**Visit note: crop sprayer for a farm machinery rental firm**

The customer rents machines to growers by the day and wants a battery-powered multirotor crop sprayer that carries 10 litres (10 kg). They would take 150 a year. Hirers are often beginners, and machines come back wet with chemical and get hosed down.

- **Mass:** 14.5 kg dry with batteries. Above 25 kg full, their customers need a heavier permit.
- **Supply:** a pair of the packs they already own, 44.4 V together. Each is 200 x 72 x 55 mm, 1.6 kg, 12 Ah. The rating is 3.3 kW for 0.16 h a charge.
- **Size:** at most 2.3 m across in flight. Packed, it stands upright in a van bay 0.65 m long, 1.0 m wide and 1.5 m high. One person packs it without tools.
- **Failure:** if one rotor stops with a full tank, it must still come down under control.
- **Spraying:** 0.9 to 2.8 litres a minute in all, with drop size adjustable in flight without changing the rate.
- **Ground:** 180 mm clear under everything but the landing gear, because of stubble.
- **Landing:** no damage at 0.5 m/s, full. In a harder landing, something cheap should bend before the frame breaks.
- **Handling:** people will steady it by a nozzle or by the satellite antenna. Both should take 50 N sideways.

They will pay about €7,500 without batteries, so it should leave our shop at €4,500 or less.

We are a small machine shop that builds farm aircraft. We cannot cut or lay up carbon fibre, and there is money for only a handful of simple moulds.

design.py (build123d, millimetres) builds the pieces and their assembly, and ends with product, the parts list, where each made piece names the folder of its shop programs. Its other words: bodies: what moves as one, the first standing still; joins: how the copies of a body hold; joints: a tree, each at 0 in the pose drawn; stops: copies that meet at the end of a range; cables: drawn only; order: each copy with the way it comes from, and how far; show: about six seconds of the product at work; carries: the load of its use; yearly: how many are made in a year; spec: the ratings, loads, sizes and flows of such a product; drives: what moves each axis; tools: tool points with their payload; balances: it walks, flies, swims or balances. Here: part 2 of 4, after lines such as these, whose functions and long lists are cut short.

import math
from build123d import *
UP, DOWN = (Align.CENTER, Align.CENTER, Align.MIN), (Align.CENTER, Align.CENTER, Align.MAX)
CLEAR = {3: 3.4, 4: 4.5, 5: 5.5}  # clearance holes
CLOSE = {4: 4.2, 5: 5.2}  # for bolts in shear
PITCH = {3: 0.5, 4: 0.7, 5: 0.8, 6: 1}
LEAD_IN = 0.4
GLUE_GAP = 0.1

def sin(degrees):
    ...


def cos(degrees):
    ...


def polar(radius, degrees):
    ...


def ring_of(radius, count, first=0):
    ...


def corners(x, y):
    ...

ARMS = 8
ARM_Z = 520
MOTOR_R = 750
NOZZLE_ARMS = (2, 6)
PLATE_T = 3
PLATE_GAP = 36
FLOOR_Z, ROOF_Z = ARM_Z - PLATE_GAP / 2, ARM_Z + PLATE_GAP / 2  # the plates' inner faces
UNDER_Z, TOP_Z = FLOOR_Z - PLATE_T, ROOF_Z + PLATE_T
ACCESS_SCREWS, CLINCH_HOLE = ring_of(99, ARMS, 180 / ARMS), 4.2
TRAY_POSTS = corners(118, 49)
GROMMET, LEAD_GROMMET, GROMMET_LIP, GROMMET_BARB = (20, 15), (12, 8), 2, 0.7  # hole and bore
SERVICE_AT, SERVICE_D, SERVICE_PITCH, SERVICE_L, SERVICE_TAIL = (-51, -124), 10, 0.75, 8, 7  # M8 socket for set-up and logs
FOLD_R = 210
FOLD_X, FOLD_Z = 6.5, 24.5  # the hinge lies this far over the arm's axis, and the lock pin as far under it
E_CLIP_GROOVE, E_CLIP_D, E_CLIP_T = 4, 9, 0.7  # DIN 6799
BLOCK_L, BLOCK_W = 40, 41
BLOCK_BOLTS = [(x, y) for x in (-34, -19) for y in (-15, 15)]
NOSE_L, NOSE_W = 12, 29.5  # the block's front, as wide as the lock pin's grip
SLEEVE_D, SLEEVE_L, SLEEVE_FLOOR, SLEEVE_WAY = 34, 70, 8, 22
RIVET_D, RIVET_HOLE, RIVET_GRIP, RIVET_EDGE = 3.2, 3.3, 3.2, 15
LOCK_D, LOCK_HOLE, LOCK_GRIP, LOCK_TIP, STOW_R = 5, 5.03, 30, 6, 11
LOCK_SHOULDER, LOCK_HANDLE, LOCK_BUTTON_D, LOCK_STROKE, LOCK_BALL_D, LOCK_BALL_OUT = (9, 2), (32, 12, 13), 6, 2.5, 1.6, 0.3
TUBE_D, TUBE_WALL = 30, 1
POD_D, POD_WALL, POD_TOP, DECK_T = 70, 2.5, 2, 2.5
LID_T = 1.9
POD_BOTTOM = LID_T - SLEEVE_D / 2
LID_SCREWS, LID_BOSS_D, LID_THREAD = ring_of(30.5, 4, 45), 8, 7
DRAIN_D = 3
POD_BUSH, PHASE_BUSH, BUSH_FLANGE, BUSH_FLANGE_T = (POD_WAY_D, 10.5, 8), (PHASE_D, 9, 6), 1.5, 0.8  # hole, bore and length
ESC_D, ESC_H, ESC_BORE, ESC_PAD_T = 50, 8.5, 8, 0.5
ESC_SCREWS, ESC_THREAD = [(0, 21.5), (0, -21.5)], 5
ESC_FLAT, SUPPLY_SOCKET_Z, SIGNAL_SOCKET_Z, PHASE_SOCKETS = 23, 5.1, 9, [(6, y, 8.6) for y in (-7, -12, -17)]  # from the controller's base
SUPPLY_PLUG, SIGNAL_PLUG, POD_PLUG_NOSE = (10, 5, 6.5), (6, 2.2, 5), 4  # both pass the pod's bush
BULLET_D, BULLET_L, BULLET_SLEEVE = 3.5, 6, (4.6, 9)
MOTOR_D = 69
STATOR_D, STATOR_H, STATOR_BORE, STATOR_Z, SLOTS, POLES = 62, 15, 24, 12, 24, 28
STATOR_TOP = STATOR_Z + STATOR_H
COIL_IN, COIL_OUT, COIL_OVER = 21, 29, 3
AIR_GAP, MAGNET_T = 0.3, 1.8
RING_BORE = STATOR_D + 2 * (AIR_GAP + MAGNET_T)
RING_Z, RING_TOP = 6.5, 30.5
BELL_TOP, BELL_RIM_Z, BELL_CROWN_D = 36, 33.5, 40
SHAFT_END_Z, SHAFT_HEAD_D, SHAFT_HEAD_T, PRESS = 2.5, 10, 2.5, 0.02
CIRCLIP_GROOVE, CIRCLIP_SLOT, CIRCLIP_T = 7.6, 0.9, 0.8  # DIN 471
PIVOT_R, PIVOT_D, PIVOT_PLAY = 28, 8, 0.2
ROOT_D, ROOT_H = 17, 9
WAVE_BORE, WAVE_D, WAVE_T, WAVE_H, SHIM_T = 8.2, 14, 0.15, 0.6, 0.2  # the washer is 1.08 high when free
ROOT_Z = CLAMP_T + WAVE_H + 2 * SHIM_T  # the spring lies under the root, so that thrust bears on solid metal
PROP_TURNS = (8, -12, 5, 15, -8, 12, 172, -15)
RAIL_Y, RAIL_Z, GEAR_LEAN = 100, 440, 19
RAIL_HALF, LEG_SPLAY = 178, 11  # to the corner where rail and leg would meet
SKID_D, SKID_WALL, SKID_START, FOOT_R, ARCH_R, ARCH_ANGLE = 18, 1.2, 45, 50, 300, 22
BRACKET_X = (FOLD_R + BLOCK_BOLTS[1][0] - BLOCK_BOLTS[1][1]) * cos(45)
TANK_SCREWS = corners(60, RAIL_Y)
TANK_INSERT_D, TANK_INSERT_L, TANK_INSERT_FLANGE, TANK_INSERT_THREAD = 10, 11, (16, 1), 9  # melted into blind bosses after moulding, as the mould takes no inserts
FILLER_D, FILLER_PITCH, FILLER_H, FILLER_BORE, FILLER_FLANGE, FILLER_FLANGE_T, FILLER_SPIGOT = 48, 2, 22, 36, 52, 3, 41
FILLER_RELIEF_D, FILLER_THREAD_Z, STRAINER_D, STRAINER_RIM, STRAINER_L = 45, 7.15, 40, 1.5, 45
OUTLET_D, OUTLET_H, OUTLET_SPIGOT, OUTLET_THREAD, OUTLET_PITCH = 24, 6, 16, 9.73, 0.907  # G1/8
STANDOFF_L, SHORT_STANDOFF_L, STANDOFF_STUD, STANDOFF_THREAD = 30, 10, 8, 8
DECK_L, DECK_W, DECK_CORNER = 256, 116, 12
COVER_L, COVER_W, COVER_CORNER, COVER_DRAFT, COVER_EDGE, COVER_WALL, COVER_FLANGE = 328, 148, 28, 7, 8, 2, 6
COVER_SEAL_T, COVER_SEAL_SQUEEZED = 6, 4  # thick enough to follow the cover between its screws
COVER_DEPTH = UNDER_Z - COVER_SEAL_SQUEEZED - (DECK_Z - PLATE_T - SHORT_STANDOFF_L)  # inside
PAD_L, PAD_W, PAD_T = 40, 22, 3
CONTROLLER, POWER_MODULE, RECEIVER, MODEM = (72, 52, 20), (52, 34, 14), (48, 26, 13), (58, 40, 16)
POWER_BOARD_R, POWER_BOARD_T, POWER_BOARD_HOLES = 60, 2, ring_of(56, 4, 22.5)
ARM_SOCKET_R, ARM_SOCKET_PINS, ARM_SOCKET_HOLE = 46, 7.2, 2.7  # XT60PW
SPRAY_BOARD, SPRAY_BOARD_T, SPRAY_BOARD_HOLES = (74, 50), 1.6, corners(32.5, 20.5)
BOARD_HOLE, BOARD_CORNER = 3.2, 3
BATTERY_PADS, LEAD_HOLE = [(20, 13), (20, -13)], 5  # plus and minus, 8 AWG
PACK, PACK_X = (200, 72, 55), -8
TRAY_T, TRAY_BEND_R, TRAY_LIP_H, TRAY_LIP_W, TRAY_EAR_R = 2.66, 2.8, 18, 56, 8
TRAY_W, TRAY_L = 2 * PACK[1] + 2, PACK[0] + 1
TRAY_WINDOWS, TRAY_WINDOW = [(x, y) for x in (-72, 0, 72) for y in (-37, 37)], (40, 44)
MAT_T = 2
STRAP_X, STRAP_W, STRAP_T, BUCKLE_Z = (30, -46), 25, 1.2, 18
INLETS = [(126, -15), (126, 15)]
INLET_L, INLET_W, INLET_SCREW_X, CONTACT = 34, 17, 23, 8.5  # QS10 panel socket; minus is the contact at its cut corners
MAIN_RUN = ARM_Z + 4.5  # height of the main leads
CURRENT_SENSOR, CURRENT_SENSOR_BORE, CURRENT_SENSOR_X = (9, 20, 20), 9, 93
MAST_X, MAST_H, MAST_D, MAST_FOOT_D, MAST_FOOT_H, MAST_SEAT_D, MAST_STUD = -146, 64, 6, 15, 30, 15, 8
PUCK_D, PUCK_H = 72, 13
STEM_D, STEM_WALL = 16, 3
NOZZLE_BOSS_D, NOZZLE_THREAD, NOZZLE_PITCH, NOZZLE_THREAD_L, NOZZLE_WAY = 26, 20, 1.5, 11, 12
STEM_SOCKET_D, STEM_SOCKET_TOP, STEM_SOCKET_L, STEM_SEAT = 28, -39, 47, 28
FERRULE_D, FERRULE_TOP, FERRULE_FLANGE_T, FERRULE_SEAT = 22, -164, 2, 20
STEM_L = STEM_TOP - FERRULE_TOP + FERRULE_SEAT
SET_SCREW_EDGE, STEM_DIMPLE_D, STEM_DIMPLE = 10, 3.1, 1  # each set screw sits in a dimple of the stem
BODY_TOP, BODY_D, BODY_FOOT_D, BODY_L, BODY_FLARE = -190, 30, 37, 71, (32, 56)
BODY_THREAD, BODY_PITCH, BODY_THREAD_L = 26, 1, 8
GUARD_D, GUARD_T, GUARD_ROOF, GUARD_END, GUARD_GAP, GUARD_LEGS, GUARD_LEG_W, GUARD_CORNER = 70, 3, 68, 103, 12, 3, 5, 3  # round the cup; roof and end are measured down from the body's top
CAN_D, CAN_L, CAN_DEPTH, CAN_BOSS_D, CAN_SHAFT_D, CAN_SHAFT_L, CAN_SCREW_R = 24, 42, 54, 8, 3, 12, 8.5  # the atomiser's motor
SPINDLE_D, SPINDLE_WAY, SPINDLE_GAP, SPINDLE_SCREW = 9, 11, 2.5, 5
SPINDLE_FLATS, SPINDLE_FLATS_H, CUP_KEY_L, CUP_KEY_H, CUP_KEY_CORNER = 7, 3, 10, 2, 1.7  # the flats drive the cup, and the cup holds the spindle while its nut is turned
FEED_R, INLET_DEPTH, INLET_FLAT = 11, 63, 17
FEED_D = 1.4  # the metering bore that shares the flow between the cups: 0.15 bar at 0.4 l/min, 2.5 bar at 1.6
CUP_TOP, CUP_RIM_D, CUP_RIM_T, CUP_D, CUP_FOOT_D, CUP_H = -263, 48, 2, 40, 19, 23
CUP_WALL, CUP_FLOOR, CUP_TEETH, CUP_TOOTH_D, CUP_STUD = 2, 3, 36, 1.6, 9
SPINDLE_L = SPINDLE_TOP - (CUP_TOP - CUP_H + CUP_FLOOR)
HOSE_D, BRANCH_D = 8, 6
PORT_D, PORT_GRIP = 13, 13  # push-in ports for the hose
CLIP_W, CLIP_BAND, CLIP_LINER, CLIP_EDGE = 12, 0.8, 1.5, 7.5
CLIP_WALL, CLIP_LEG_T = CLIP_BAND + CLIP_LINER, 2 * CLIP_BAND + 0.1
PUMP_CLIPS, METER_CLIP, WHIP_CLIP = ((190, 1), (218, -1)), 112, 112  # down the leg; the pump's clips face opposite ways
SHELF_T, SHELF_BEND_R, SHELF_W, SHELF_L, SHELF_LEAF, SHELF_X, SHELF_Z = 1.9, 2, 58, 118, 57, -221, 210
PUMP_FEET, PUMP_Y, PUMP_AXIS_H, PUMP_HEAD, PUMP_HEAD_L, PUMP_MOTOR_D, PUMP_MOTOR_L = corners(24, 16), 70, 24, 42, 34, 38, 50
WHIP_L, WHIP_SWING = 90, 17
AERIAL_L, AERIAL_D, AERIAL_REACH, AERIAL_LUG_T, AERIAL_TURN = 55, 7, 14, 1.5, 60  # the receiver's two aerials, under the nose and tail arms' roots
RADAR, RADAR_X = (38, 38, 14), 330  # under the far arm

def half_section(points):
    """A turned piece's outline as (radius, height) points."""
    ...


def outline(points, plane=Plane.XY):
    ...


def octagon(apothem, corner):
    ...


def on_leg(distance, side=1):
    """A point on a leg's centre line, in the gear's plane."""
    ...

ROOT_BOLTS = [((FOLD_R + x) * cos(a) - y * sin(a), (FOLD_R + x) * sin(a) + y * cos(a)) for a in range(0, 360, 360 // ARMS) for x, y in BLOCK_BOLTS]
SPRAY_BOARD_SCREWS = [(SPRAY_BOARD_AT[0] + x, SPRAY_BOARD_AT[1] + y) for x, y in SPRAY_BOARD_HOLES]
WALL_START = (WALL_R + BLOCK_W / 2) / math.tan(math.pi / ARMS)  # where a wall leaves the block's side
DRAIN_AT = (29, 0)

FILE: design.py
# ---------------------------------------------------------------- belly

def cover_body(inset, extra=0.0):
    """The tub, bottom up, from its flange's outer face at z = 0; inset 0 is the outside, COVER_WALL the inside."""
    height = COVER_DEPTH - inset
    with BuildPart() as body:
        for z in (-inset - extra, height):
            lean = inset + z * math.tan(math.radians(COVER_DRAFT))
            with BuildSketch(Plane.XY.offset(z)):
                RectangleRounded(COVER_L - 2 * lean, COVER_W - 2 * lean, COVER_CORNER - lean)
        loft(ruled=True)
        fillet(body.edges().group_by(Axis.Z)[-1], COVER_EDGE - inset)
    return body.part


def cover_rim():
    with BuildSketch() as rim:
        RectangleRounded(COVER_L + 2 * COVER_FLANGE, COVER_W + 2 * COVER_FLANGE, COVER_CORNER + COVER_FLANGE)
    return rim.sketch


def make_belly_cover():
    with BuildPart() as cover:
        add(cover_body(0))
        extrude(cover_rim(), -COVER_WALL)
        add(cover_body(COVER_WALL, 1), mode=Mode.SUBTRACT)
        with Locations(*[(x, y, COVER_DEPTH) for x, y in TRAY_POSTS]):
            Cylinder(CLEAR[4] / 2, 4 * COVER_WALL, mode=Mode.SUBTRACT)
    return cover.part


def make_cover_seal():
    with BuildPart() as seal:
        with BuildSketch():
            add(cover_rim())
            RectangleRounded(COVER_L - 2 * COVER_WALL, COVER_W - 2 * COVER_WALL, COVER_CORNER - COVER_WALL, mode=Mode.SUBTRACT)
        extrude(amount=COVER_SEAL_T)
    return seal.part


def make_deck():
    with BuildPart() as deck:
        with BuildSketch():
            RectangleRounded(DECK_L, DECK_W, DECK_CORNER)
            with Locations(*TRAY_POSTS):
                Circle(CLEAR[4] / 2, mode=Mode.SUBTRACT)
            with Locations(*SPRAY_BOARD_SCREWS):
                Circle(CLEAR[3] / 2, mode=Mode.SUBTRACT)
            with Locations((0, DECK_W / 2 - 16), (0, 16 - DECK_W / 2)):  # lightening slots
                SlotOverall(CONTROLLER[0], 16, mode=Mode.SUBTRACT)
        extrude(amount=PLATE_T)
    return deck.part


def make_damping_pad():
    with BuildPart() as pad:
        with BuildSketch():
            RectangleRounded(PAD_L, PAD_W, 3)
        extrude(amount=PAD_T)
    return pad.part


def make_power_board():
    with BuildPart() as board:
        extrude(octagon(POWER_BOARD_R, BOARD_CORNER), POWER_BOARD_T)
        with Locations(*POWER_BOARD_HOLES):
            Cylinder(BOARD_HOLE / 2, POWER_BOARD_T, align=UP, mode=Mode.SUBTRACT)
        with Locations(*BATTERY_PADS):
            Cylinder(LEAD_HOLE / 2, POWER_BOARD_T, align=UP, mode=Mode.SUBTRACT)
        with PolarLocations(ARM_SOCKET_R, ARMS), Locations((0, ARM_SOCKET_PINS / 2), (0, -ARM_SOCKET_PINS / 2)):
            Cylinder(ARM_SOCKET_HOLE / 2, POWER_BOARD_T, align=UP, mode=Mode.SUBTRACT)
    return board.part


def make_spray_board():
    with BuildPart() as board:
        with BuildSketch():
            RectangleRounded(*SPRAY_BOARD, BOARD_CORNER)
            with Locations(*SPRAY_BOARD_HOLES):
                Circle(BOARD_HOLE / 2, mode=Mode.SUBTRACT)
        extrude(amount=SPRAY_BOARD_T)
    return board.part


# ---------------------------------------------------------------- tray, mast and pump shelf

TRAY_RELIEF_W, TRAY_RELIEF_L = 3, 6


def tray_floor():
    """The flat floor, cut back at each end to where a lip begins to bend."""
    with BuildSketch() as floor:
        with Locations((PACK_X, 0)):
            RectangleRounded(TRAY_L, TRAY_W, TRAY_EAR_R)
        for x, y in TRAY_POSTS:
            with Locations((x / 2, y)):
                SlotCenterToCenter(abs(x), 2 * TRAY_EAR_R)
        with Locations(*TRAY_POSTS):
            Circle(CLEAR[4] / 2, mode=Mode.SUBTRACT)
        with Locations(*[(PACK_X + x, y) for x, y in TRAY_WINDOWS]):
            RectangleRounded(*TRAY_WINDOW, TRAY_EAR_R, mode=Mode.SUBTRACT)
        with Locations(*[(PACK_X + x, y) for x, y in corners(TRAY_L / 2, (TRAY_LIP_W + TRAY_RELIEF_W) / 2)]):
            SlotOverall(2 * TRAY_RELIEF_L, TRAY_RELIEF_W, mode=Mode.SUBTRACT)
    return floor.sketch


def make_battery_tray():
    with BuildPart() as tray:
        extrude(tray_floor(), TRAY_T)
        for side in (1, -1):  # lips that stop the packs fore and aft
            with BuildSketch(Plane((PACK_X + side * TRAY_L / 2, 0, TRAY_T + TRAY_BEND_R), x_dir=(side, 0, 0), z_dir=(0, -side, 0))):
                Circle(TRAY_BEND_R + TRAY_T)
                Circle(TRAY_BEND_R, mode=Mode.SUBTRACT)
                Rectangle(TRAY_LIP_H, TRAY_LIP_H, align=(Align.MIN, Align.MAX), mode=Mode.INTERSECT)
                with Locations((TRAY_BEND_R, 0)):
                    Rectangle(TRAY_T, TRAY_LIP_H - TRAY_T - TRAY_BEND_R, align=(Align.MIN, Align.MIN))
            extrude(amount=TRAY_LIP_W / 2, both=True)
    return tray.part


def make_battery_mat():
    with BuildPart() as mat:
        with BuildSketch():
            RectangleRounded(TRAY_L - 1, TRAY_W - 1, TRAY_EAR_R)
        extrude(amount=MAT_T)
    return mat.part


MAST_THREAD = 9
MAST_OUTSIDE = [(MAST_FOOT_D / 2, 0), (MAST_FOOT_D / 2, MAST_FOOT_H - 4), (MAST_D / 2, MAST_FOOT_H), (MAST_D / 2, MAST_H - 8), (MAST_SEAT_D / 2, MAST_H - 2), (MAST_SEAT_D / 2, MAST_H), (5 / 2, MAST_H),
                (5 / 2, MAST_H + MAST_STUD - LEAD_IN), (5 / 2 - LEAD_IN, MAST_H + MAST_STUD)]
MAST_RELIEF = (3.9, 1.5)  # diameter and width


def make_antenna_mast():
    with BuildPart() as mast:
        revolve(half_section([(0, 0), *MAST_OUTSIDE, (0, MAST_H + MAST_STUD)]), Axis.Z)
        Cylinder(4 / 2, MAST_THREAD, align=UP, mode=Mode.SUBTRACT)
        Cylinder((4 - PITCH[4]) / 2, MAST_THREAD + 2, align=UP, mode=Mode.SUBTRACT)
        with BuildSketch(Plane.XY.offset(MAST_H)):
            Circle(MAST_D)
            Circle(MAST_RELIEF[0] / 2, mode=Mode.SUBTRACT)
        extrude(amount=MAST_RELIEF[1], mode=Mode.SUBTRACT)
    return mast.part


def clip_reach(d):
    """From a P-clip's axis to its screw."""
    return d / 2 + CLIP_EDGE


# The pump shelf's leaf lies in the gear's plane, on the inner side of the far left leg; its origin is where leaf and shelf would meet outside.
CLIP_FACE = SKID_D / 2 + CLIP_WALL
SHELF_BEND = 90 + GEAR_LEAN
SHELF_DOWN = (RAIL_Z - SHELF_Z - CLIP_FACE * sin(GEAR_LEAN)) / cos(GEAR_LEAN)
SHELF_Y = RAIL_Y + SHELF_DOWN * sin(GEAR_LEAN) - CLIP_FACE * cos(GEAR_LEAN)
LEAF_HOLES = [(on_leg(s, -1)[0] + hand * clip_reach(SKID_D) * cos(LEG_SPLAY) - SHELF_X, on_leg(s, -1)[1] - hand * clip_reach(SKID_D) * sin(LEG_SPLAY) + SHELF_DOWN) for s, hand in PUMP_CLIPS]
SHELF_HOLES = [(x, PUMP_Y + y - SHELF_Y) for x, y in PUMP_FEET]


def make_pump_shelf():
    with BuildPart() as shelf:
        with BuildSketch(Plane.YZ) as side:
            end, within = polar(SHELF_LEAF, SHELF_BEND), polar(SHELF_T, SHELF_BEND + 90)
            inner = (-SHELF_T * math.tan(math.radians(SHELF_BEND / 2)), SHELF_T)
            Polygon((-SHELF_L, 0), (0, 0), end, (end[0] + within[0], end[1] + within[1]), inner, (-SHELF_L, SHELF_T), align=None)
            fillet(side.vertices().sort_by_distance((0, 0))[0], SHELF_BEND_R + SHELF_T)
            fillet(side.vertices().sort_by_distance(inner)[0], SHELF_BEND_R)
        extrude(amount=SHELF_W / 2, both=True)
        with Locations(*SHELF_HOLES):
            Cylinder(CLEAR[3] / 2, 4 * SHELF_T, mode=Mode.SUBTRACT)
        with Locations(Rot(90 + GEAR_LEAN, 0, 0)):
            with Locations(*LEAF_HOLES):
                Cylinder(CLEAR[5] / 2, 4 * SHELF_T, mode=Mode.SUBTRACT)
    return shelf.part


# ---------------------------------------------------------------- nozzle

NOZZLE_BOSS_L = -SLEEVE_D / 2 - STEM_SOCKET_TOP
NOZZLE_RELIEF = (17.8, 2.5)  # diameter and width
NOZZLE_LID_OUTSIDE = [(NOZZLE_THREAD / 2 - 1, -NOZZLE_BOSS_L - NOZZLE_THREAD_L), (NOZZLE_THREAD / 2, 1 - NOZZLE_BOSS_L - NOZZLE_THREAD_L), (NOZZLE_THREAD / 2, -NOZZLE_BOSS_L), (NOZZLE_BOSS_D / 2, -NOZZLE_BOSS_L),
                      (NOZZLE_BOSS_D / 2, -5), (NOZZLE_BOSS_D / 2 + 5, 0), (POD_D / 2, 0), (POD_D / 2, LID_T)]


def make_nozzle_lid():
    with BuildPart() as lid:
        revolve(half_section([(NOZZLE_WAY / 2, NOZZLE_LID_OUTSIDE[0][1]), *NOZZLE_LID_OUTSIDE, (NOZZLE_WAY / 2, LID_T)]), Axis.Z)
        with BuildSketch(Plane.XY.offset(-NOZZLE_BOSS_L)):
            Circle(NOZZLE_THREAD)
            Circle(NOZZLE_RELIEF[0] / 2, mode=Mode.SUBTRACT)
        extrude(amount=-NOZZLE_RELIEF[1], mode=Mode.SUBTRACT)
        with Locations(*LID_SCREWS, *ESC_SCREWS):
            Cylinder(CLEAR[3] / 2, LID_T, align=UP, mode=Mode.SUBTRACT)
        with Locations(DRAIN_AT):
            Cylinder(DRAIN_D / 2, LID_T, align=UP, mode=Mode.SUBTRACT)
    return lid.part


STEM_BORE = STEM_D + 0.1
SOCKET_THREAD_L = NOZZLE_THREAD_L + 2
STEM_SOCKET_OUTSIDE = [(FERRULE_D / 2 - 1, -STEM_SOCKET_L), (STEM_SOCKET_D / 2, 5 - STEM_SOCKET_L), (STEM_SOCKET_D / 2, -LEAD_IN), (STEM_SOCKET_D / 2 - LEAD_IN, 0)]
STEM_SOCKET_GROOVE = (25, 3, 15)  # diameter, width and height over the lower end


def make_stem_socket():
    with BuildPart() as socket:
        revolve(half_section([(NOZZLE_WAY / 2, -STEM_SOCKET_L), *STEM_SOCKET_OUTSIDE, (NOZZLE_WAY / 2, 0)]), Axis.Z)
        Cylinder(NOZZLE_THREAD / 2, SOCKET_THREAD_L, align=DOWN, mode=Mode.SUBTRACT)
        Cylinder((NOZZLE_THREAD - NOZZLE_PITCH) / 2, SOCKET_THREAD_L + 3, align=DOWN, mode=Mode.SUBTRACT)
        with Locations((0, 0, -STEM_SOCKET_L)):
            Cylinder(STEM_BORE / 2, STEM_SEAT, align=UP, mode=Mode.SUBTRACT)
        with BuildSketch(Plane.XY.offset(STEM_SOCKET_GROOVE[2] - STEM_SOCKET_L)):
            Circle(STEM_SOCKET_D)
            Circle(STEM_SOCKET_GROOVE[0] / 2, mode=Mode.SUBTRACT)
        extrude(amount=STEM_SOCKET_GROOVE[1], mode=Mode.SUBTRACT)
        with Locations(Plane.YZ.shift_origin((0, 0, SET_SCREW_EDGE - STEM_SOCKET_L))):
            Cylinder(3 / 2, STEM_SOCKET_D, align=UP, mode=Mode.SUBTRACT)
    return socket.part


STEM_DIMPLES = (FERRULE_SEAT - SET_SCREW_EDGE, STEM_L - STEM_SEAT + SET_SCREW_EDGE)
DIMPLE_FLOOR = STEM_D / 2 - STEM_DIMPLE


def make_stem():
    with BuildPart() as stem:
        Cylinder(STEM_D / 2, STEM_L, align=UP)
        Cylinder(STEM_D / 2 - STEM_WALL, STEM_L, align=UP, mode=Mode.SUBTRACT)
        with Locations(*[Plane((DIMPLE_FLOOR, 0, z), z_dir=(1, 0, 0)) for z in STEM_DIMPLES]):
            Cylinder(STEM_DIMPLE_D / 2, STEM_D, align=UP, mode=Mode.SUBTRACT)
    return stem.part


FERRULE_H = FERRULE_TOP - BODY_TOP
FERRULE_RELIEF = (24.4, 1.5)  # diameter and width
FERRULE_OUTSIDE = [(BODY_THREAD / 2 - 0.7, -BODY_THREAD_L), (BODY_THREAD / 2, 0.7 - BODY_THREAD_L), (BODY_THREAD / 2, 0), (BODY_D / 2 - 1, 0), (BODY_D / 2 - 1, FERRULE_FLANGE_T), (FERRULE_D / 2, FERRULE_FLANGE_T),
                   (FERRULE_D / 2, FERRULE_H - 4), (FERRULE_D / 2 - 2, FERRULE_H)]


def make_ferrule():
    with BuildPart() as ferrule:
        revolve(half_section([(NOZZLE_WAY / 2, -BODY_THREAD_L), *FERRULE_OUTSIDE, (NOZZLE_WAY / 2, FERRULE_H)]), Axis.Z)
        with Locations((0, 0, FERRULE_H)):
            Cylinder(STEM_BORE / 2, FERRULE_SEAT, align=DOWN, mode=Mode.SUBTRACT)
        with BuildSketch():
            Circle(BODY_D)
            Circle(FERRULE_RELIEF[0] / 2, mode=Mode.SUBTRACT)
        extrude(amount=-FERRULE_RELIEF[1], mode=Mode.SUBTRACT)
        with Locations(Plane.YZ.shift_origin((0, 0, FERRULE_H - SET_SCREW_EDGE))):
            Cylinder(3 / 2, FERRULE_D, align=UP, mode=Mode.SUBTRACT)
    return ferrule.part


GUARD_BORE_R = GUARD_D / 2 - GUARD_T  # the cup passes it from below
GUARD_OUTSIDE = [(BODY_FOOT_D / 2, -GUARD_ROOF), (GUARD_BORE_R, -GUARD_ROOF), (GUARD_BORE_R, -GUARD_END), (GUARD_D / 2, -GUARD_END), (GUARD_D / 2, GUARD_T - GUARD_ROOF), (BODY_FOOT_D / 2, GUARD_T - GUARD_ROOF)]
BODY_OUTSIDE = [(BODY_FOOT_D / 2 - 1, -BODY_L), (BODY_FOOT_D / 2, 1 - BODY_L), *GUARD_OUTSIDE, (BODY_FOOT_D / 2, -BODY_FLARE[1]), (BODY_D / 2, -BODY_FLARE[0]), (BODY_D / 2, -LEAD_IN), (BODY_D / 2 - LEAD_IN, 0)]
CAN_BORE = BODY_THREAD - BODY_PITCH
CAN_SCREWS = [(0, CAN_SCREW_R), (0, -CAN_SCREW_R)]
INLET_THREAD = 5


def make_atomiser_body():
    with BuildPart() as body:
        revolve(half_section([(SPINDLE_WAY / 2, -BODY_L), *BODY_OUTSIDE, (SPINDLE_WAY / 2, 0)]), Axis.Z)
        Cylinder(CAN_BORE / 2, CAN_DEPTH, align=DOWN, mode=Mode.SUBTRACT)
        Cylinder(BODY_THREAD / 2, BODY_THREAD_L + 2, align=DOWN, mode=Mode.SUBTRACT)
        with Locations(*[(x, y, -BODY_L) for x, y in CAN_SCREWS]):
            Cylinder(CLEAR[3] / 2, BODY_L - CAN_DEPTH, align=UP, mode=Mode.SUBTRACT)
        with BuildSketch(Plane.XY.offset(-GUARD_ROOF)):  # the gap for the spray, between the guard's legs
            Circle(GUARD_D)
            Circle(GUARD_BORE_R - 1, mode=Mode.SUBTRACT)
            with PolarLocations(0, GUARD_LEGS):
                Rectangle(2 * GUARD_D, GUARD_LEG_W, align=(Align.MIN, Align.CENTER), mode=Mode.SUBTRACT)
        extrude(amount=-GUARD_GAP, mode=Mode.SUBTRACT)
        with BuildSketch():  # flat for the inlet's seal, and room for its elbow in the guard's roof
            with Locations((-INLET_FLAT - BODY_D / 2, 0)):
                RectangleRounded(BODY_D, BODY_FOOT_D, GUARD_CORNER)
        extrude(amount=-BODY_L, mode=Mode.SUBTRACT)
        with Locations(Plane.YZ.shift_origin((0, 0, -INLET_DEPTH)).offset(-INLET_FLAT)):
            Cylinder(5 / 2, INLET_THREAD, align=UP, mode=Mode.SUBTRACT)
            Cylinder((5 - PITCH[5]) / 2, INLET_FLAT - FEED_R + FEED_D / 2, align=UP, mode=Mode.SUBTRACT)
        with Locations((-FEED_R, 0, -BODY_L)):  # the way down into the cup
            Cylinder(FEED_D / 2, BODY_L - INLET_DEPTH, align=UP, mode=Mode.SUBTRACT)
    return body.part


SPINDLE_BORE, SPINDLE_SOCKET = CAN_SHAFT_D + 0.02, CAN_SHAFT_L - SPINDLE_GAP + 1
SPINDLE_RELIEF = (3, 1.5)  # diameter and width
SPINDLE_OUTSIDE = [(4 / 2 - LEAD_IN, -CUP_STUD), (4 / 2, LEAD_IN - CUP_STUD), (4 / 2, 0), (SPINDLE_D / 2, 0), (SPINDLE_D / 2, SPINDLE_L - LEAD_IN), (SPINDLE_D / 2 - LEAD_IN, SPINDLE_L)]


def make_spindle():
    with BuildPart() as spindle:
        revolve(half_section([(0, -CUP_STUD), *SPINDLE_OUTSIDE, (0, SPINDLE_L)]), Axis.Z)
        with Locations((0, 0, SPINDLE_L)):
            Cylinder(SPINDLE_BORE / 2, SPINDLE_SOCKET, align=DOWN, mode=Mode.SUBTRACT)
        with Locations(Plane.YZ.shift_origin((0, 0, SPINDLE_L - SPINDLE_SCREW))):
            Cylinder(3 / 2, SPINDLE_D, align=UP, mode=Mode.SUBTRACT)
        with BuildSketch():
            Circle(SPINDLE_D)
            Circle(SPINDLE_RELIEF[0] / 2, mode=Mode.SUBTRACT)
        extrude(amount=-SPINDLE_RELIEF[1], mode=Mode.SUBTRACT)
        with Locations((0, (SPINDLE_FLATS + SPINDLE_D) / 2), (0, -(SPINDLE_FLATS + SPINDLE_D) / 2)):
            Box(SPINDLE_D, SPINDLE_D, SPINDLE_FLATS_H, align=UP, mode=Mode.SUBTRACT)
    return spindle.part


CUP_BORE = 4.1
CUP_OUTSIDE = [(CUP_FOOT_D / 2, -CUP_H), (CUP_D / 2, -CUP_RIM_T - (CUP_RIM_D - CUP_D) / 2), (CUP_RIM_D / 2, -CUP_RIM_T), (CUP_RIM_D / 2, 0)]
CUP_INSIDE = [(CUP_RIM_D / 2 - CUP_WALL, 0), (CUP_FOOT_D / 2 + 0.5, CUP_FLOOR + CUP_KEY_H - CUP_H), (CUP_BORE / 2, CUP_FLOOR + CUP_KEY_H - CUP_H)]
CUP_NOTCHES = ring_of(CUP_RIM_D / 2, CUP_TEETH)


def make_cup():
    with BuildPart() as cup:
        revolve(half_section([(CUP_BORE / 2, -CUP_H), *CUP_OUTSIDE, *CUP_INSIDE]), Axis.Z)
        with Locations(*CUP_NOTCHES):  # the teeth between these notches shed even drops
            Cylinder(CUP_TOOTH_D / 2, CUP_H, align=DOWN, mode=Mode.SUBTRACT)
        with BuildSketch(Plane.XY.offset(CUP_FLOOR - CUP_H)):  # seat for the spindle's flats
            RectangleRounded(CUP_KEY_L, SPINDLE_FLATS + 0.1, CUP_KEY_CORNER)
        extrude(amount=CUP_KEY_H, mode=Mode.SUBTRACT)
    return cup.part


# ---------------------------------------------------------------- standard parts

def make_screw(d, length, button=False):
    """ISO 4762 cap screw, or ISO 7380 button head."""
    key = {3: 2, 4: 2.5, 5: 3}[d] if button else {3: 2.5, 4: 3}[d]
    head, high = (1.9 * d, 0.55 * d) if button else ({3: 5.5, 4: 7}[d], d)
    top = [(head / 2, 0.15 * high), (0.45 * head, 0.4 * high), (0.34 * head, 0.78 * high), (0.2 * head + 0.1, high)] if button else [(head / 2, 0.9 * high), (0.45 * head, high)]
    with BuildPart() as screw:
        revolve(half_section([(0, -length), (0.38 * d, -length), (d / 2, 0.12 * d - length), (d / 2, 0), (head / 2, 0), *top, (0, high)]), Axis.Z)
        with BuildSketch(Plane.XY.offset(high)):
            RegularPolygon(key / 2, 6, major_radius=False)
        extrude(amount=-0.55 * high, mode=Mode.SUBTRACT)
    return screw.part


def make_set_screw(d, length):
    with BuildPart() as screw:
        revolve(half_section([(0, -length), (0.38 * d, -length), (d / 2, 0.12 * d - length), (d / 2, 0), (0, 0)]), Axis.Z)
        with BuildSketch():
            RegularPolygon(d / 4, 6, major_radius=False)
        extrude(amount=-0.5 * d, mode=Mode.SUBTRACT)
    return screw.part


def make_lock_nut(d):
    """ISO 10511."""
    flats, body, high = {3: (5.5, 2.4, 4), 4: (7, 3.2, 5), 5: (8, 4.7, 6.2)}[d]
    with BuildPart() as nut:
        with BuildSketch():
            RegularPolygon(flats / 2, 6, major_radius=False)
        extrude(amount=body)
        Cylinder(0.47 * flats, high, align=UP)
        Cylinder(d / 2, high, align=UP, mode=Mode.SUBTRACT)
    return nut.part


def make_ring(bore, d, high):
    """A washer, spacer or bearing ring."""
    with BuildPart() as ring:
        Cylinder(d / 2, high, align=UP)
        Cylinder(bore / 2, high, align=UP, mode=Mode.SUBTRACT)
    return ring.part


def make_wave_washer():
    """Three waves, at its working height."""
    rise = (WAVE_H - WAVE_T) / 2
    rims = [Edge.make_spline([(*polar(d / 2, a), rise + rise * cos(3 * a)) for a in range(0, 360, 10)], periodic=True) for d in (WAVE_BORE, WAVE_D)]
    with BuildPart() as washer:
        extrude(Face.make_surface_from_curves(*rims), WAVE_T, dir=(0, 0, 1))
    return washer.part


def make_bush(hole, bore, length):
    """Its flange lies under z = 0."""
    with BuildPart() as bush:
        Cylinder((hole - GLUE_GAP) / 2, length, align=UP)
        Cylinder((hole + BUSH_FLANGE) / 2, BUSH_FLANGE_T, align=DOWN)
        Cylinder(bore / 2, 2 * length, mode=Mode.SUBTRACT)
    return bush.part


LOCK_BALL_AT = (LOCK_D / 2 + LOCK_BALL_OUT - LOCK_BALL_D / 2, 0, -LOCK_GRIP - LOCK_BALL_D / 2)
LOCK_TOP = LOCK_SHOULDER[1] + LOCK_HANDLE[2]


def make_lock_pin():
    """Its shoulder seats on z = 0. The sprung spindle between button and ball is not drawn"""
    with BuildPart() as pin:
        Cylinder(LOCK_D / 2, LOCK_GRIP + LOCK_TIP, align=DOWN)
        chamfer(pin.edges().sort_by(Axis.Z)[0], 0.75)
        Cylinder(LOCK_SHOULDER[0] / 2, LOCK_SHOULDER[1], align=UP)
        Cylinder(LOCK_D / 2, LOCK_TOP / 2, align=UP)
        with Locations(Plane(LOCK_BALL_AT, z_dir=(1, 0, 0))):
            Cylinder(LOCK_BALL_D / 2 + 0.02, LOCK_BALL_D + 2 * LOCK_BALL_OUT, mode=Mode.SUBTRACT)
    return pin.part


def make_lock_handle():
    with BuildPart() as handle:
        with BuildSketch(Plane.XY.offset(LOCK_SHOULDER[1])):
            SlotOverall(*LOCK_HANDLE[:2])
        extrude(amount=LOCK_HANDLE[2])
        fillet(handle.faces().filter_by(Axis.Z).edges(), 1.5)
        Cylinder(LOCK_D / 2, LOCK_TOP / 2, align=UP, mode=Mode.SUBTRACT)
        with Locations((0, 0, LOCK_TOP)):
            Cylinder(LOCK_BUTTON_D / 2 + 0.15, 2 * LOCK_STROKE + 0.2, align=DOWN, mode=Mode.SUBTRACT)
    return handle.part


def make_lock_button():
    with BuildPart() as button:
        with Locations((0, 0, LOCK_TOP)):
            Cylinder(LOCK_BUTTON_D / 2, 2 * LOCK_STROKE)
        fillet(button.edges().sort_by(Axis.Z)[-1], 0.6)
    return button.part


def make_lock_ball():
    with BuildPart() as ball:
        Sphere(LOCK_BALL_D / 2)
    return ball.part


def make_e_clip():
    with BuildPart() as clip:
        with BuildSketch():
            Circle(E_CLIP_D / 2)
            Circle(E_CLIP_GROOVE / 2, mode=Mode.SUBTRACT)
            Rectangle(E_CLIP_D, 0.84 * E_CLIP_GROOVE, align=(Align.MIN, Align.CENTER), mode=Mode.SUBTRACT)
        extrude(amount=E_CLIP_T)
    return clip.part


def make_circlip():
    inner, band, lug, gap, wide = CIRCLIP_GROOVE / 2, 1.5, 3.2, 1.8, 2.4
    with BuildPart() as ring:
        with BuildSketch():
            with Locations((0, 0.2 * band)):
                Circle(inner + 0.8 * band)
            with Locations((0, -0.6 * inner)):
                Rectangle(gap + 2 * wide, inner + lug, align=(Align.CENTER, Align.MAX))
            Circle(inner + lug, mode=Mode.INTERSECT)
            Circle(inner, mode=Mode.SUBTRACT)
            Rectangle(gap, inner + 2 * lug, align=(Align.CENTER, Align.MAX), mode=Mode.SUBTRACT)
            with Locations(*[(side * (gap + wide) / 2, -inner - lug / 2) for side in (-1, 1)]):
                Circle(0.6, mode=Mode.SUBTRACT)
        extrude(amount=CIRCLIP_T)
    return ring.part


def make_blind_rivet():
    r, head, bulb = RIVET_D / 2, 3.35, 2.3
    with BuildPart() as rivet:
        revolve(half_section([(0, 0.4), (1, 0.4), (1, 1.3), (2.2, 1.05), (head, 0.45), (head, 0), (r, 0), (r, -RIVET_GRIP), (bulb, -RIVET_GRIP - 0.4), (bulb, -RIVET_GRIP - 1.6), (r, -RIVET_GRIP - RIVET_D), (0, -RIVET_GRIP - RIVET_D - 1)]), Axis.Z)
    return rivet.part


def make_tank_insert():
    with BuildPart() as insert:
        Cylinder(TANK_INSERT_FLANGE[0] / 2, TANK_INSERT_FLANGE[1], align=UP)
        Cylinder(TANK_INSERT_D / 2, TANK_INSERT_L, align=DOWN)
        Cylinder(5 / 2, 2 * TANK_INSERT_THREAD, mode=Mode.SUBTRACT)
    return insert.part


def make_clinch_nut():
    with BuildPart() as nut:
        Cylinder(6.3 / 2, 1.5, align=UP)
        Cylinder(CLINCH_HOLE / 2, 0.9, align=DOWN)
        Cylinder(3 / 2, CLINCH_HOLE, mode=Mode.SUBTRACT)
    return nut.part


def make_standoff(d, length, stud=0):
    """Tapped through, or with a stud under z = 0 and a tapped hole on top."""
    with BuildPart() as standoff:
        with BuildSketch():
            RegularPolygon({3: 5.5, 4: 7}[d] / 2, 6, major_radius=False, rotation=30)
        extrude(amount=length)
        with Locations((0, 0, length)):
            Cylinder(d / 2, STANDOFF_THREAD if stud else length, align=DOWN, mode=Mode.SUBTRACT)
        if stud:
            Cylinder(d / 2, stud, align=DOWN)
    return standoff.part


def make_grommet(hole, bore):
    with BuildPart() as grommet:
        Cylinder(hole / 2 + GROMMET_LIP, GROMMET_LIP, align=UP)
        chamfer(grommet.edges().sort_by(Axis.Z)[-1], 0.5)
        Cylinder(hole / 2, PLATE_T, align=DOWN)
        with Locations((0, 0, -PLATE_T)):  # the barb that snaps through the plate
            Cone(hole / 2 - GROMMET_BARB, hole / 2 + GROMMET_BARB, GROMMET_LIP, align=DOWN)
        Cylinder(bore / 2, hole, mode=Mode.SUBTRACT)
    return grommet.part


def make_p_clip(d):
    """The band. The tube runs along y over the origin; the two legs lie on z = 0 toward +x."""
    with BuildPart() as clip:
        with BuildSketch(Plane.XZ):
            Rectangle(clip_reach(d) + CLIP_W / 2, CLIP_LEG_T, align=(Align.MIN, Align.MIN))
            with Locations((0, d / 2 + CLIP_WALL)):
                Circle(d / 2 + CLIP_WALL - 0.05)
                Circle(d / 2 + CLIP_LINER, mode=Mode.SUBTRACT)
            with Locations((0, CLIP_BAND)):
                Rectangle(2 * d, CLIP_LEG_T - 2 * CLIP_BAND, align=(Align.MIN, Align.MIN), mode=Mode.SUBTRACT)
        extrude(amount=CLIP_W / 2, both=True)
        with Locations((clip_reach(d), 0)):
            Cylinder(5.3 / 2, CLIP_LEG_T, align=UP, mode=Mode.SUBTRACT)
    return clip.part


def make_p_clip_liner(d):
    with BuildPart() as liner:
        with BuildSketch(Plane.XZ):
            with Locations((0, d / 2 + CLIP_WALL)):
                Circle(d / 2 + CLIP_LINER)
                Circle(d / 2, mode=Mode.SUBTRACT)
        extrude(amount=CLIP_W / 2 + 1, both=True)
    return liner.part


HOSE_AT = polar((TUBE_D + BRANCH_D) / 2 + 0.2, 225)  # y and z of the hose on its arm


def make_cable_tie():
    reach = math.hypot(*HOSE_AT)
    lean = math.degrees(math.acos((TUBE_D - BRANCH_D) / 2 / reach))
    with BuildPart() as tie:
        for grow, mode in ((1.2, Mode.ADD), (0, Mode.SUBTRACT)):
            with BuildSketch(Plane.YZ):
                big, small = TUBE_D / 2 + grow, BRANCH_D / 2 + 0.1 + grow
                with BuildLine():
                    a = CenterArc((0, 0), big, 225 + lean, 360 - 2 * lean)
                    b = CenterArc(HOSE_AT, small, 225 - lean, 2 * lean)
                    Line(a @ 1, b @ 0)
                    Line(b @ 1, a @ 0)
                make_face()
            extrude(amount=1.8, both=True, mode=mode)
        with Locations((0, TUBE_D / 2 + 0.2, 0)):
            Box(6.2, 4.6, 6.4, align=(Align.CENTER, Align.MIN, Align.CENTER))
    return tie.part


# thread, its length, hexagon, body, axis height, reach, bore
BIG_ELBOW, SMALL_ELBOW = (OUTLET_THREAD, 6, 13, 15, 15, 23.5, 5.6), (5, 4, 8, 12.8, 13, 21, 2.5)


def make_elbow(sizes, tube):
    thread, thread_l, flats, body, high, reach, bore = sizes
    with BuildPart() as elbow:
        Cylinder(thread / 2, thread_l, align=DOWN)
        with BuildSketch():
            RegularPolygon(flats / 2, 6, major_radius=False)
        extrude(amount=4)
        Cylinder(0.45 * flats, high, align=UP)
        with Locations(Plane.YZ.shift_origin((0, 0, high)).offset(-body / 2)):
            Cylinder(body / 2, reach + body / 2 - 2.5, align=UP)
            Cylinder(tube / 2 + 2, reach + body / 2, align=UP)
        with Locations(Plane.YZ.shift_origin((0, 0, high)).offset(reach)):
            Cylinder(tube / 2 + 0.1, 17, align=DOWN, mode=Mode.SUBTRACT)
            Cylinder(bore / 2 + 0.2, reach + bore / 2 + 0.5, align=DOWN, mode=Mode.SUBTRACT)
        with Locations((0, 0, -thread_l)):
            Cylinder(bore / 2, thread_l + high, align=UP, mode=Mode.SUBTRACT)
    return elbow.part


TEE_OFFSET, TEE_H, TEE_REACH = -12, 14, 21

def make_tee():
    """It hangs under z = 0 by the lug at the origin; the inlet faces -x, the branches +y and -y."""
    with BuildPart() as tee:
        with Locations((TEE_OFFSET, 0, -TEE_H / 2)):
            Cylinder(TEE_H / 2 - 0.6, 2 * TEE_REACH, rotation=(90, 0, 0))
            Cylinder(TEE_H / 2 - 0.1, TEE_REACH, rotation=(0, -90, 0), align=UP)
        with BuildSketch():
            SlotCenterPoint((TEE_OFFSET / 2, 0), (0, 0), 8)
            Circle(CLEAR[3] / 2, mode=Mode.SUBTRACT)
        extrude(amount=-TEE_H / 2)
        with Locations((TEE_OFFSET, 0, -TEE_H / 2)):
            Cylinder(BRANCH_D / 2 + 0.1, 2 * TEE_REACH, rotation=(90, 0, 0), mode=Mode.SUBTRACT)
            Cylinder(HOSE_D / 2 + 0.1, TEE_REACH, rotation=(0, -90, 0), align=UP, mode=Mode.SUBTRACT)
    return tee.part


# ---------------------------------------------------------------- bought units

TOOTH_W, TOOTH_HEAD = 2.4, 1.4


def stator_teeth():
    with BuildSketch() as teeth:
        with PolarLocations((COIL_IN + COIL_OUT) / 2, SLOTS):
            Rectangle(COIL_OUT - COIL_IN + 2.4, TOOTH_W)
    return teeth.sketch


def make_stator_stack():
    with BuildPart() as stack:
        with BuildSketch(Plane.XY.offset(STATOR_Z)):
            Circle(STATOR_D / 2)
            Circle(STATOR_D / 2 - TOOTH_HEAD, mode=Mode.SUBTRACT)
            with PolarLocations(STATOR_D / 2, SLOTS, 180 / SLOTS):
                Rectangle(4 * TOOTH_HEAD, 1.6, mode=Mode.SUBTRACT)
            add(stator_teeth())
            Circle(COIL_IN - 0.5)
            Circle(STATOR_BORE / 2, mode=Mode.SUBTRACT)
        extrude(amount=STATOR_H)
    return stack.part


def make_windings():
    low, high = STATOR_Z - COIL_OVER, STATOR_TOP + COIL_OVER
    with BuildPart() as coils:
        revolve(half_section([(COIL_IN, low), (COIL_OUT - 1, low), (COIL_OUT, low + 1), (COIL_OUT, high - 1), (COIL_OUT - 1, high), (COIL_IN + 1, high), (COIL_IN, high - 1)]), Axis.Z)
        with BuildSketch(Plane.XY.offset(low + 1.5)):  # the coils stand apart over the ring that links them
            with PolarLocations(COIL_OUT, SLOTS, 180 / SLOTS):
                Rectangle(COIL_OUT, 1)
        extrude(amount=high, mode=Mode.SUBTRACT)
        extrude(Plane.XY.offset(STATOR_Z) * stator_teeth(), STATOR_H, mode=Mode.SUBTRACT)
    return coils.part


def make_magnet_ring():
    with BuildPart() as ring:
        with BuildSketch(Plane.XY.offset(RING_Z)):
            Circle(MOTOR_D / 2)
            Circle(RING_BORE / 2, mode=Mode.SUBTRACT)
        extrude(amount=RING_TOP - RING_Z)
        with BuildSketch(Plane.XY.offset(STATOR_Z)):
            with PolarLocations(STATOR_D / 2 + AIR_GAP, POLES):
                Rectangle(MAGNET_T + 0.2, 5.5, align=(Align.MIN, Align.CENTER))
        extrude(amount=STATOR_H)
    return ring.part


def keyed_nose(width, height, cut, plane):
    """A plug's nose, keyed by two cut corners."""
    a, b = width / 2, height / 2
    return outline([(-a, -b), (a - cut, -b), (a, cut - b), (a, b - cut), (a - cut, b), (-a, b)], plane)


SUPPLY_SOCKET, SIGNAL_SOCKET, *BULLET_SOCKETS = (Plane(place, x_dir=(0, 1, 0), z_dir=(1, 0, 0)) for place in ((-ESC_FLAT, 0, SUPPLY_SOCKET_Z), (-ESC_FLAT, 0, SIGNAL_SOCKET_Z), *PHASE_SOCKETS))


def pod_nose(plug, plane=Plane.XY, tight=0.0):
    return keyed_nose(plug[0] - 2 - tight, plug[1] - 1, plug[1] / 5, plane)


def make_speed_controller():
    with BuildPart() as unit:
        Cylinder(ESC_D / 2, ESC_H, align=UP)
        with Locations((0, 0, ESC_H)):
            Cylinder(ESC_D / 2 - 3, 2.5, align=DOWN, mode=Mode.SUBTRACT)
        with Locations((0, 12, ESC_H - 2.5)):  # six switches stand out of the potting
            with GridLocations(7.5, 7.5, 3, 2):
                Box(6, 5, 1, align=UP)
        with Locations((-ESC_FLAT, 0, 0)):  # the sockets for supply and signal face the pod's bush
            Box(ESC_D, ESC_D, ESC_H, align=(Align.MAX, Align.CENTER, Align.MIN), mode=Mode.SUBTRACT)
            Box(POD_PLUG_NOSE + 0.5, SUPPLY_PLUG[0], SIGNAL_SOCKET_Z + 1.5, align=(Align.MIN, Align.CENTER, Align.MIN))
        for plug, socket in ((SUPPLY_PLUG, SUPPLY_SOCKET), (SIGNAL_PLUG, SIGNAL_SOCKET)):
            extrude(pod_nose(plug, socket, PRESS), POD_PLUG_NOSE, dir=(1, 0, 0), mode=Mode.SUBTRACT)
        with Locations(*BULLET_SOCKETS):
            Box(BULLET_SLEEVE[0] + 1, BULLET_SLEEVE[0] + 1, BULLET_L + 1, align=UP)
            Cylinder((BULLET_D - PRESS) / 2, BULLET_L, align=UP, mode=Mode.SUBTRACT)
        Cylinder(ESC_BORE / 2, ESC_H, align=UP, mode=Mode.SUBTRACT)
        with Locations(*ESC_SCREWS):
            Cylinder(3 / 2, ESC_THREAD, align=UP, mode=Mode.SUBTRACT)
    return unit.part


def make_pod_plug(size):
    with BuildPart() as plug:
        Box(*size, align=DOWN)
        fillet(plug.edges().filter_by(Axis.Z), 0.4 * size[1])
        extrude(pod_nose(size), POD_PLUG_NOSE, dir=(0, 0, 1))
    return plug.part


def make_phase_plug():
    with BuildPart() as plug:
        Cylinder(BULLET_SLEEVE[0] / 2, BULLET_SLEEVE[1], align=DOWN)
        Cylinder(BULLET_D / 2, BULLET_L, align=UP)
    return plug.part


def make_case(size):
    """A boxed unit with a row of sockets in each end."""
    with BuildPart() as case:
        Box(*size, align=UP)
        fillet(case.edges().filter_by(Axis.Z), 3)
        chamfer(case.faces().sort_by(Axis.Z)[-1].edges(), 1)
        with Locations((size[0] / 2, 0, size[2] / 2), (-size[0] / 2, 0, size[2] / 2)):
            Box(2, size[1] - 10, size[2] - 6, mode=Mode.SUBTRACT)
    return case.part


XT60_W, XT60_H, XT60_BACK, XT60_FRONT, XT60_NOSE, XT60_PLUG_L = 15.5, 8.2, 2, 10, 7.5, 18


def xt60_nose(tight=0.0):
    return keyed_nose(XT60_W - 2 - tight, XT60_H - 2, 2, Plane.YZ.shift_origin((0, 0, XT60_H / 2)).offset(XT60_FRONT))


def make_arm_socket():
    with BuildPart() as socket:
        with Locations((XT60_BACK, 0, 0)):
            Box(XT60_FRONT - XT60_BACK, XT60_W, XT60_H, align=(Align.MIN, Align.CENTER, Align.MIN))
        extrude(xt60_nose(), XT60_NOSE, dir=(1, 0, 0))
        with Locations((0, ARM_SOCKET_PINS / 2), (0, -ARM_SOCKET_PINS / 2)):
            Box(2 * XT60_BACK, 4, 5, align=UP)
            Cylinder(ARM_SOCKET_HOLE / 2 - 0.1, POWER_BOARD_T + 1, align=DOWN)
    return socket.part


def make_arm_plug():
    with BuildPart() as plug:
        with Locations((XT60_FRONT, 0, XT60_H / 2)):
            Box(XT60_PLUG_L, XT60_W, XT60_H - 0.4, align=(Align.MIN, Align.CENTER, Align.CENTER))
        extrude(xt60_nose(PRESS), XT60_NOSE, dir=(1, 0, 0), mode=Mode.SUBTRACT)
    return plug.part


INLET_FLANGE_T, INLET_H, INLET_BELOW, PLUG_H, PLUG_NOSE = 3, 13, 10, 20, 12


def battery_nose(tight=0.0):
    return keyed_nose(INLET_L - 3 - tight, INLET_W - 3, 4, Plane.XY.offset(INLET_H))


def make_battery_inlet():
    with BuildPart() as inlet:
        with BuildSketch():
            RectangleRounded(2 * INLET_SCREW_X + 8, INLET_W + 3, 3)
            with Locations((INLET_SCREW_X, 0), (-INLET_SCREW_X, 0)):
                Circle(CLEAR[3] / 2, mode=Mode.SUBTRACT)
        extrude(amount=INLET_FLANGE_T)
        with BuildSketch(Plane.XY.offset(-INLET_BELOW)):
            RectangleRounded(INLET_L, INLET_W, 2)
        extrude(amount=INLET_BELOW + INLET_H)
        extrude(battery_nose(PRESS), PLUG_NOSE, dir=(0, 0, -1), mode=Mode.SUBTRACT)
    return inlet.part


def make_battery_plug():
    with BuildPart() as plug:
        with BuildSketch(Plane.XY.offset(INLET_H)):
            RectangleRounded(INLET_L, INLET_W, 2)
        extrude(amount=PLUG_H)
        extrude(battery_nose(), PLUG_NOSE, dir=(0, 0, -1))
    return plug.part


def make_current_sensor():
    """It hangs under z = 0, round the main plus lead."""
    with BuildPart() as sensor:
        Box(*CURRENT_SENSOR, align=DOWN)
        fillet(sensor.edges().filter_by(Axis.X).group_by(Axis.Z)[0], 6)
        with Locations(Plane.YZ.shift_origin((0, 0, MAIN_RUN - ROOF_Z))):
            Cylinder(CURRENT_SENSOR_BORE / 2, CURRENT_SENSOR[0], mode=Mode.SUBTRACT)
    return sensor.part


SERVICE_MATE, SERVICE_DEPTH, SERVICE_NUT_T = 8, 6, 2.5


def make_service_socket():
    """Its flange seats under z = 0."""
    with BuildPart() as socket:
        Cylinder(SERVICE_D / 2, SERVICE_L, align=UP)
        Cylinder(SERVICE_D / 2 + 1.5, 2, align=DOWN)
        Cylinder(SERVICE_D / 2, SERVICE_TAIL, align=DOWN)
        with Locations((0, 0, SERVICE_L)):
            Cylinder(SERVICE_MATE / 2, SERVICE_DEPTH + 1, align=DOWN, mode=Mode.SUBTRACT)
    return socket.part


def make_service_nut():
    with BuildPart() as nut:
        with BuildSketch():
            RegularPolygon(SERVICE_D / 2 + 1, 6, major_radius=False)
            Circle(SERVICE_D / 2, mode=Mode.SUBTRACT)
        extrude(amount=SERVICE_NUT_T)
    return nut.part


def make_service_cap():
    with BuildPart() as cap:
        Cylinder(SERVICE_D / 2 + 1, 5, align=UP)
        chamfer(cap.edges().sort_by(Axis.Z)[-1], 1)
        Cylinder(SERVICE_MATE / 2, SERVICE_DEPTH, align=DOWN)
    return cap.part


def make_pack():
    with BuildPart() as pack:
        Box(*PACK, align=UP)
        fillet(pack.edges(), 4)
    return pack.part


def make_strap():
    with BuildPart() as strap:
        for grow, mode in ((STRAP_T, Mode.ADD), (0, Mode.SUBTRACT)):
            with BuildSketch(Plane.YZ) as loop:
                with Locations((0, -grow)):
                    Rectangle(TRAY_W + 2 * grow, TRAY_T + MAT_T + PACK[2] + 2 * grow, align=(Align.CENTER, Align.MIN))
                fillet(loop.vertices().group_by(Axis.Y)[-1], 4 + grow)
            extrude(amount=STRAP_W / 2, both=True, mode=mode)
    return strap.part


def make_buckle():
    with BuildPart() as buckle:
        Box(STRAP_W + 5, 4, 16, align=(Align.CENTER, Align.MAX, Align.CENTER))
        fillet(buckle.edges().filter_by(Axis.Y), 2)
        with Locations((0, 0, 4), (0, 0, -4)):
            Box(STRAP_W, 10, 2.5, mode=Mode.SUBTRACT)
    return buckle.part


def make_antenna():
    with BuildPart() as puck:
        revolve(half_section([(0, 0), (PUCK_D / 2 - 10, 0), (PUCK_D / 2, 3), (PUCK_D / 2, PUCK_H - 5), (PUCK_D / 2 - 8, PUCK_H - 1.5), (PUCK_D / 4, PUCK_H), (0, PUCK_H)]), Axis.Z)
        Cylinder(5 / 2, MAST_STUD + 1.5, align=UP, mode=Mode.SUBTRACT)
    return puck.part


INSERT_L = 9  # the M5 holes by which units hang on their clips


def make_whip():
    with BuildPart() as whip:
        Cylinder(5.5, 16, align=DOWN)
        with Locations((0, 0, -12)):
            Cone(2.8, 1.6, WHIP_L, rotation=(90, 0, 0), align=UP)
        Cylinder(5 / 2, INSERT_L - 1, align=DOWN, mode=Mode.SUBTRACT)
    return whip.part


def make_aerial():
    """Its lug hangs under z = 0, on a bolt at the origin."""
    with BuildPart() as aerial:
        with BuildSketch():
            SlotCenterPoint((AERIAL_REACH / 2, 0), (0, 0), AERIAL_D + 2)
            Circle(CLOSE[4] / 2, mode=Mode.SUBTRACT)
        extrude(amount=-AERIAL_LUG_T)
        with Locations((AERIAL_REACH, 0, 0)):
            Cylinder(AERIAL_D / 2, AERIAL_L / 3, align=DOWN)
            Cone(AERIAL_D / 4, AERIAL_D / 2 - 0.5, AERIAL_L, align=DOWN)
    return aerial.part


METER_D, METER_H, METER_REACH, METER_AXIS = 26, 23, 27, -15


def make_flow_meter():
    with BuildPart() as meter:
        Cylinder(METER_D / 2, METER_H, align=DOWN)
        chamfer(meter.edges().filter_by(GeomType.CIRCLE), 1.5)
        with Locations((0, 0, METER_AXIS)):
            Cylinder(PORT_D / 2, 2 * METER_REACH, rotation=(90, 0, 0))
            Cylinder(HOSE_D / 2 - 1.6, 2 * METER_REACH, rotation=(90, 0, 0), mode=Mode.SUBTRACT)
        for side in (1, -1):
            with Locations(Plane((0, side * METER_REACH, METER_AXIS), z_dir=(0, side, 0))):
                Cylinder(HOSE_D / 2 + 0.1, PORT_GRIP + 1, align=DOWN, mode=Mode.SUBTRACT)
        Cylinder(5 / 2, INSERT_L, align=DOWN, mode=Mode.SUBTRACT)
    return meter.part


def make_radar():
    with BuildPart() as radar:
        Box(*RADAR, align=DOWN)
        fillet(radar.edges().filter_by(Axis.Z), 5)
        chamfer(radar.faces().sort_by(Axis.Z)[0].edges(), 2)
        Cylinder(5 / 2, INSERT_L, align=DOWN, mode=Mode.SUBTRACT)
    return radar.part


PUMP_FOOT_T, PUMP_BACK, PUMP_PORT = 3, 20, 15
PUMP_FRONT = PUMP_BACK - PUMP_MOTOR_L
PUMP_PORTS_Y = PUMP_FRONT - PUMP_HEAD_L / 2


def make_pump():
    """Feet on z = 0, head toward -y; the inlet faces -x and the outlet up."""
    with BuildPart() as pump:
        with BuildSketch():
            RectangleRounded(2 * PUMP_FEET[0][0] + 8, 2 * PUMP_FEET[0][1] + 8, 4)
            with Locations(*PUMP_FEET):
                Circle(CLEAR[3] / 2, mode=Mode.SUBTRACT)
        extrude(amount=PUMP_FOOT_T)
        Box(20, 30, PUMP_AXIS_H - 10, align=UP)
        with Locations(Plane.XZ.shift_origin((0, 0, PUMP_AXIS_H)).offset(-PUMP_BACK)):
            Cylinder(PUMP_MOTOR_D / 2, PUMP_MOTOR_L, align=UP)
            Cylinder(5.1 / 2, PUMP_MOTOR_L, align=UP, mode=Mode.SUBTRACT)
        with BuildSketch(Plane.XZ.offset(-PUMP_FRONT)):
            with Locations((0, PUMP_AXIS_H)):
                RectangleRounded(PUMP_HEAD, PUMP_HEAD, 7)
        extrude(amount=PUMP_HEAD_L)
        with BuildSketch(Plane.XZ.offset(PUMP_HEAD_L - PUMP_FRONT)):  # the head's screws and valve cover
            with Locations(*[(x, PUMP_AXIS_H + z) for x, z in corners(15, 15)]):
                Circle(2.8)
            with Locations((0, PUMP_AXIS_H)):
                SlotOverall(28, 16)
        extrude(amount=2)
        for way in ((-1, 0, 0), (0, 0, 1)):
            with Locations(Plane((0, PUMP_PORTS_Y, PUMP_AXIS_H), z_dir=way).offset(PUMP_HEAD / 2)):
                Cylinder(PORT_D / 2, PUMP_PORT, align=UP)
                Cylinder(HOSE_D / 2 + 0.1, PUMP_PORT, align=UP, mode=Mode.SUBTRACT)
    return pump.part


def make_pump_rotor():
    with BuildPart() as rotor:
        Cylinder(5 / 2, PUMP_MOTOR_L - 2, align=DOWN)
        with Locations((0, 0, 0.5)):
            Cylinder(PUMP_MOTOR_D / 2 - 2, 5, align=UP)
        Cylinder(5 / 2, 1, align=UP)
        with Locations((0, 0, 3)):
            with PolarLocations(11, 6):
                Cylinder(3, 8, mode=Mode.SUBTRACT)
    return rotor.part


CAN_SOCKET = (4, 7, 3.5)


def make_can_motor():
    """Its front lies on z = 0 and the shaft points down."""
    with BuildPart() as motor:
        Cylinder(CAN_D / 2, CAN_L, align=UP)
        chamfer(motor.edges().filter_by(GeomType.CIRCLE), 0.8)
        Cylinder(CAN_BOSS_D / 2, 1.5, align=DOWN)
        with Locations((0, 0, CAN_L)):  # two-pin socket
            Box(*CAN_SOCKET, align=UP)
        Cylinder(CAN_SHAFT_D / 2 + 0.02, CAN_L, mode=Mode.SUBTRACT)
        with Locations(*CAN_SCREWS):
            Cylinder(3 / 2, 5, align=UP, mode=Mode.SUBTRACT)
    return motor.part


def make_can_shaft():
    with BuildPart() as shaft:
        Cylinder(CAN_SHAFT_D / 2, CAN_SHAFT_L, align=DOWN)
        Cylinder(CAN_SHAFT_D / 2, CAN_L / 2 - 0.1, align=UP)
    return shaft.part


def make_strainer():
    r = FILLER_BORE / 2 - 0.5
    with BuildPart() as strainer:
        revolve(half_section([(r - 1, 0), (STRAINER_D / 2, 0), (STRAINER_D / 2, -STRAINER_RIM), (r, -STRAINER_RIM), (r - 3, -STRAINER_L), (0, -STRAINER_L), (0, 1 - STRAINER_L), (r - 4, 1 - STRAINER_L)]), Axis.Z)
        with Locations((0, 0, 3 - STRAINER_L)):  # windows for the mesh
            with PolarLocations(r, 8):
                Box(12, 6, STRAINER_L / 2, align=UP, mode=Mode.SUBTRACT)
    return strainer.part


def make_vent():
    with BuildPart() as vent:
        with BuildSketch():
            RegularPolygon(8 / 2, 6, major_radius=False)
        extrude(amount=3)
        Cylinder(5 / 2, 4, align=DOWN)
        Cylinder(0.6, 10, mode=Mode.SUBTRACT)
    return vent.part


# ---------------------------------------------------------------- places

FLIP, TO_Y, TO_MINUS_Y = Rot(180, 0, 0), Rot(-90, 0, 0), Rot(90, 0, 0)  # z to -z, +y and -y
EVERY = range(ARMS)
ARM = [Rot(0, 0, 360 * k / ARMS) * Pos(0, 0, ARM_Z) for k in EVERY]
FOLD = [arm * Pos(FOLD_R, 0, 0) for arm in ARM]
LOCK_SIDES = (1, -1, -1, -1, -1, 1, 1, 1)  # each handle lies away from the hose or aerial at its arm's root
LOCK = [fold * Pos(FOLD_X, side * NOSE_W / 2, -FOLD_Z) * (TO_Y if side > 0 else TO_MINUS_Y) for fold, side in zip(FOLD, LOCK_SIDES)]
WALL = [arm * Location(Plane((WALL_START, BLOCK_W / 2, -PLATE_GAP / 2), x_dir=(-1, 0, 0), z_dir=(0, 1, 0))) for arm in ARM]
POD = [arm * Pos(MOTOR_R, 0, 0) for arm in ARM]
ESC = [pod * Pos(0, 0, POD_BOTTOM + ESC_PAD_T) for pod in POD]
ROTOR = [pod * Rot(0, 0, PROP_TURNS[k] - 360 * k / ARMS) for k, pod in enumerate(POD)]
HUB = [rotor * Pos(0, 0, BELL_TOP) for rotor in ROTOR]
BLADE = [[hub * Rot(0, 0, turn) * Pos(PIVOT_R, 0, ROOT_Z + ROOT_H / 2) for turn in (0, 180)] for hub in HUB]
NOZZLE = [POD[k] for k in NOZZLE_ARMS]
BODY = [nozzle * Pos(0, 0, BODY_TOP) for nozzle in NOZZLE]
INLET_ELBOW = [body * Pos(-INLET_FLAT, 0, -INLET_DEPTH) * Rot(0, -90, 0) for body in BODY]
PLAIN_ARMS = [k for k in EVERY if k not in NOZZLE_ARMS]
SIDE = [Rot(0, 0, turn) * Pos(0, RAIL_Y, RAIL_Z) for turn in (0, 180)]  # far, near
GEAR = [side * Rot(90 + GEAR_LEAN, 0, 0) for side in SIDE]
BRACKET = [side * Pos(hand * BRACKET_X, 0, 0) for side in SIDE for hand in (1, -1)]
BRACKET_BOLTS = [n for n, (x, y) in enumerate(ROOT_BOLTS) if abs(abs(x) - BRACKET_X) < 0.01]
TANK_PLUG = [side * Pos(hand * TANK_SCREWS[0][0], 0, 0) for side in SIDE for hand in (1, -1)]
AERIAL_ARMS = {0: 2, 4: 3}  # the arm, and which of its block's bolts holds the lug
AERIAL_BOLTS = [k * len(BLOCK_BOLTS) + n for k, n in AERIAL_ARMS.items()]
AERIAL = [FOLD[k] * Pos(*BLOCK_BOLTS[n], UNDER_Z - ARM_Z) * Rot(0, 0, -LOCK_SIDES[k] * AERIAL_TURN) for k, n in AERIAL_ARMS.items()]
INLET = [Pos(x, y, TOP_Z) * Rot(0, 0, turn) for (x, y), turn in zip(INLETS, (180, 0))]  # turned against each other, so that the link joins a plus to a minus
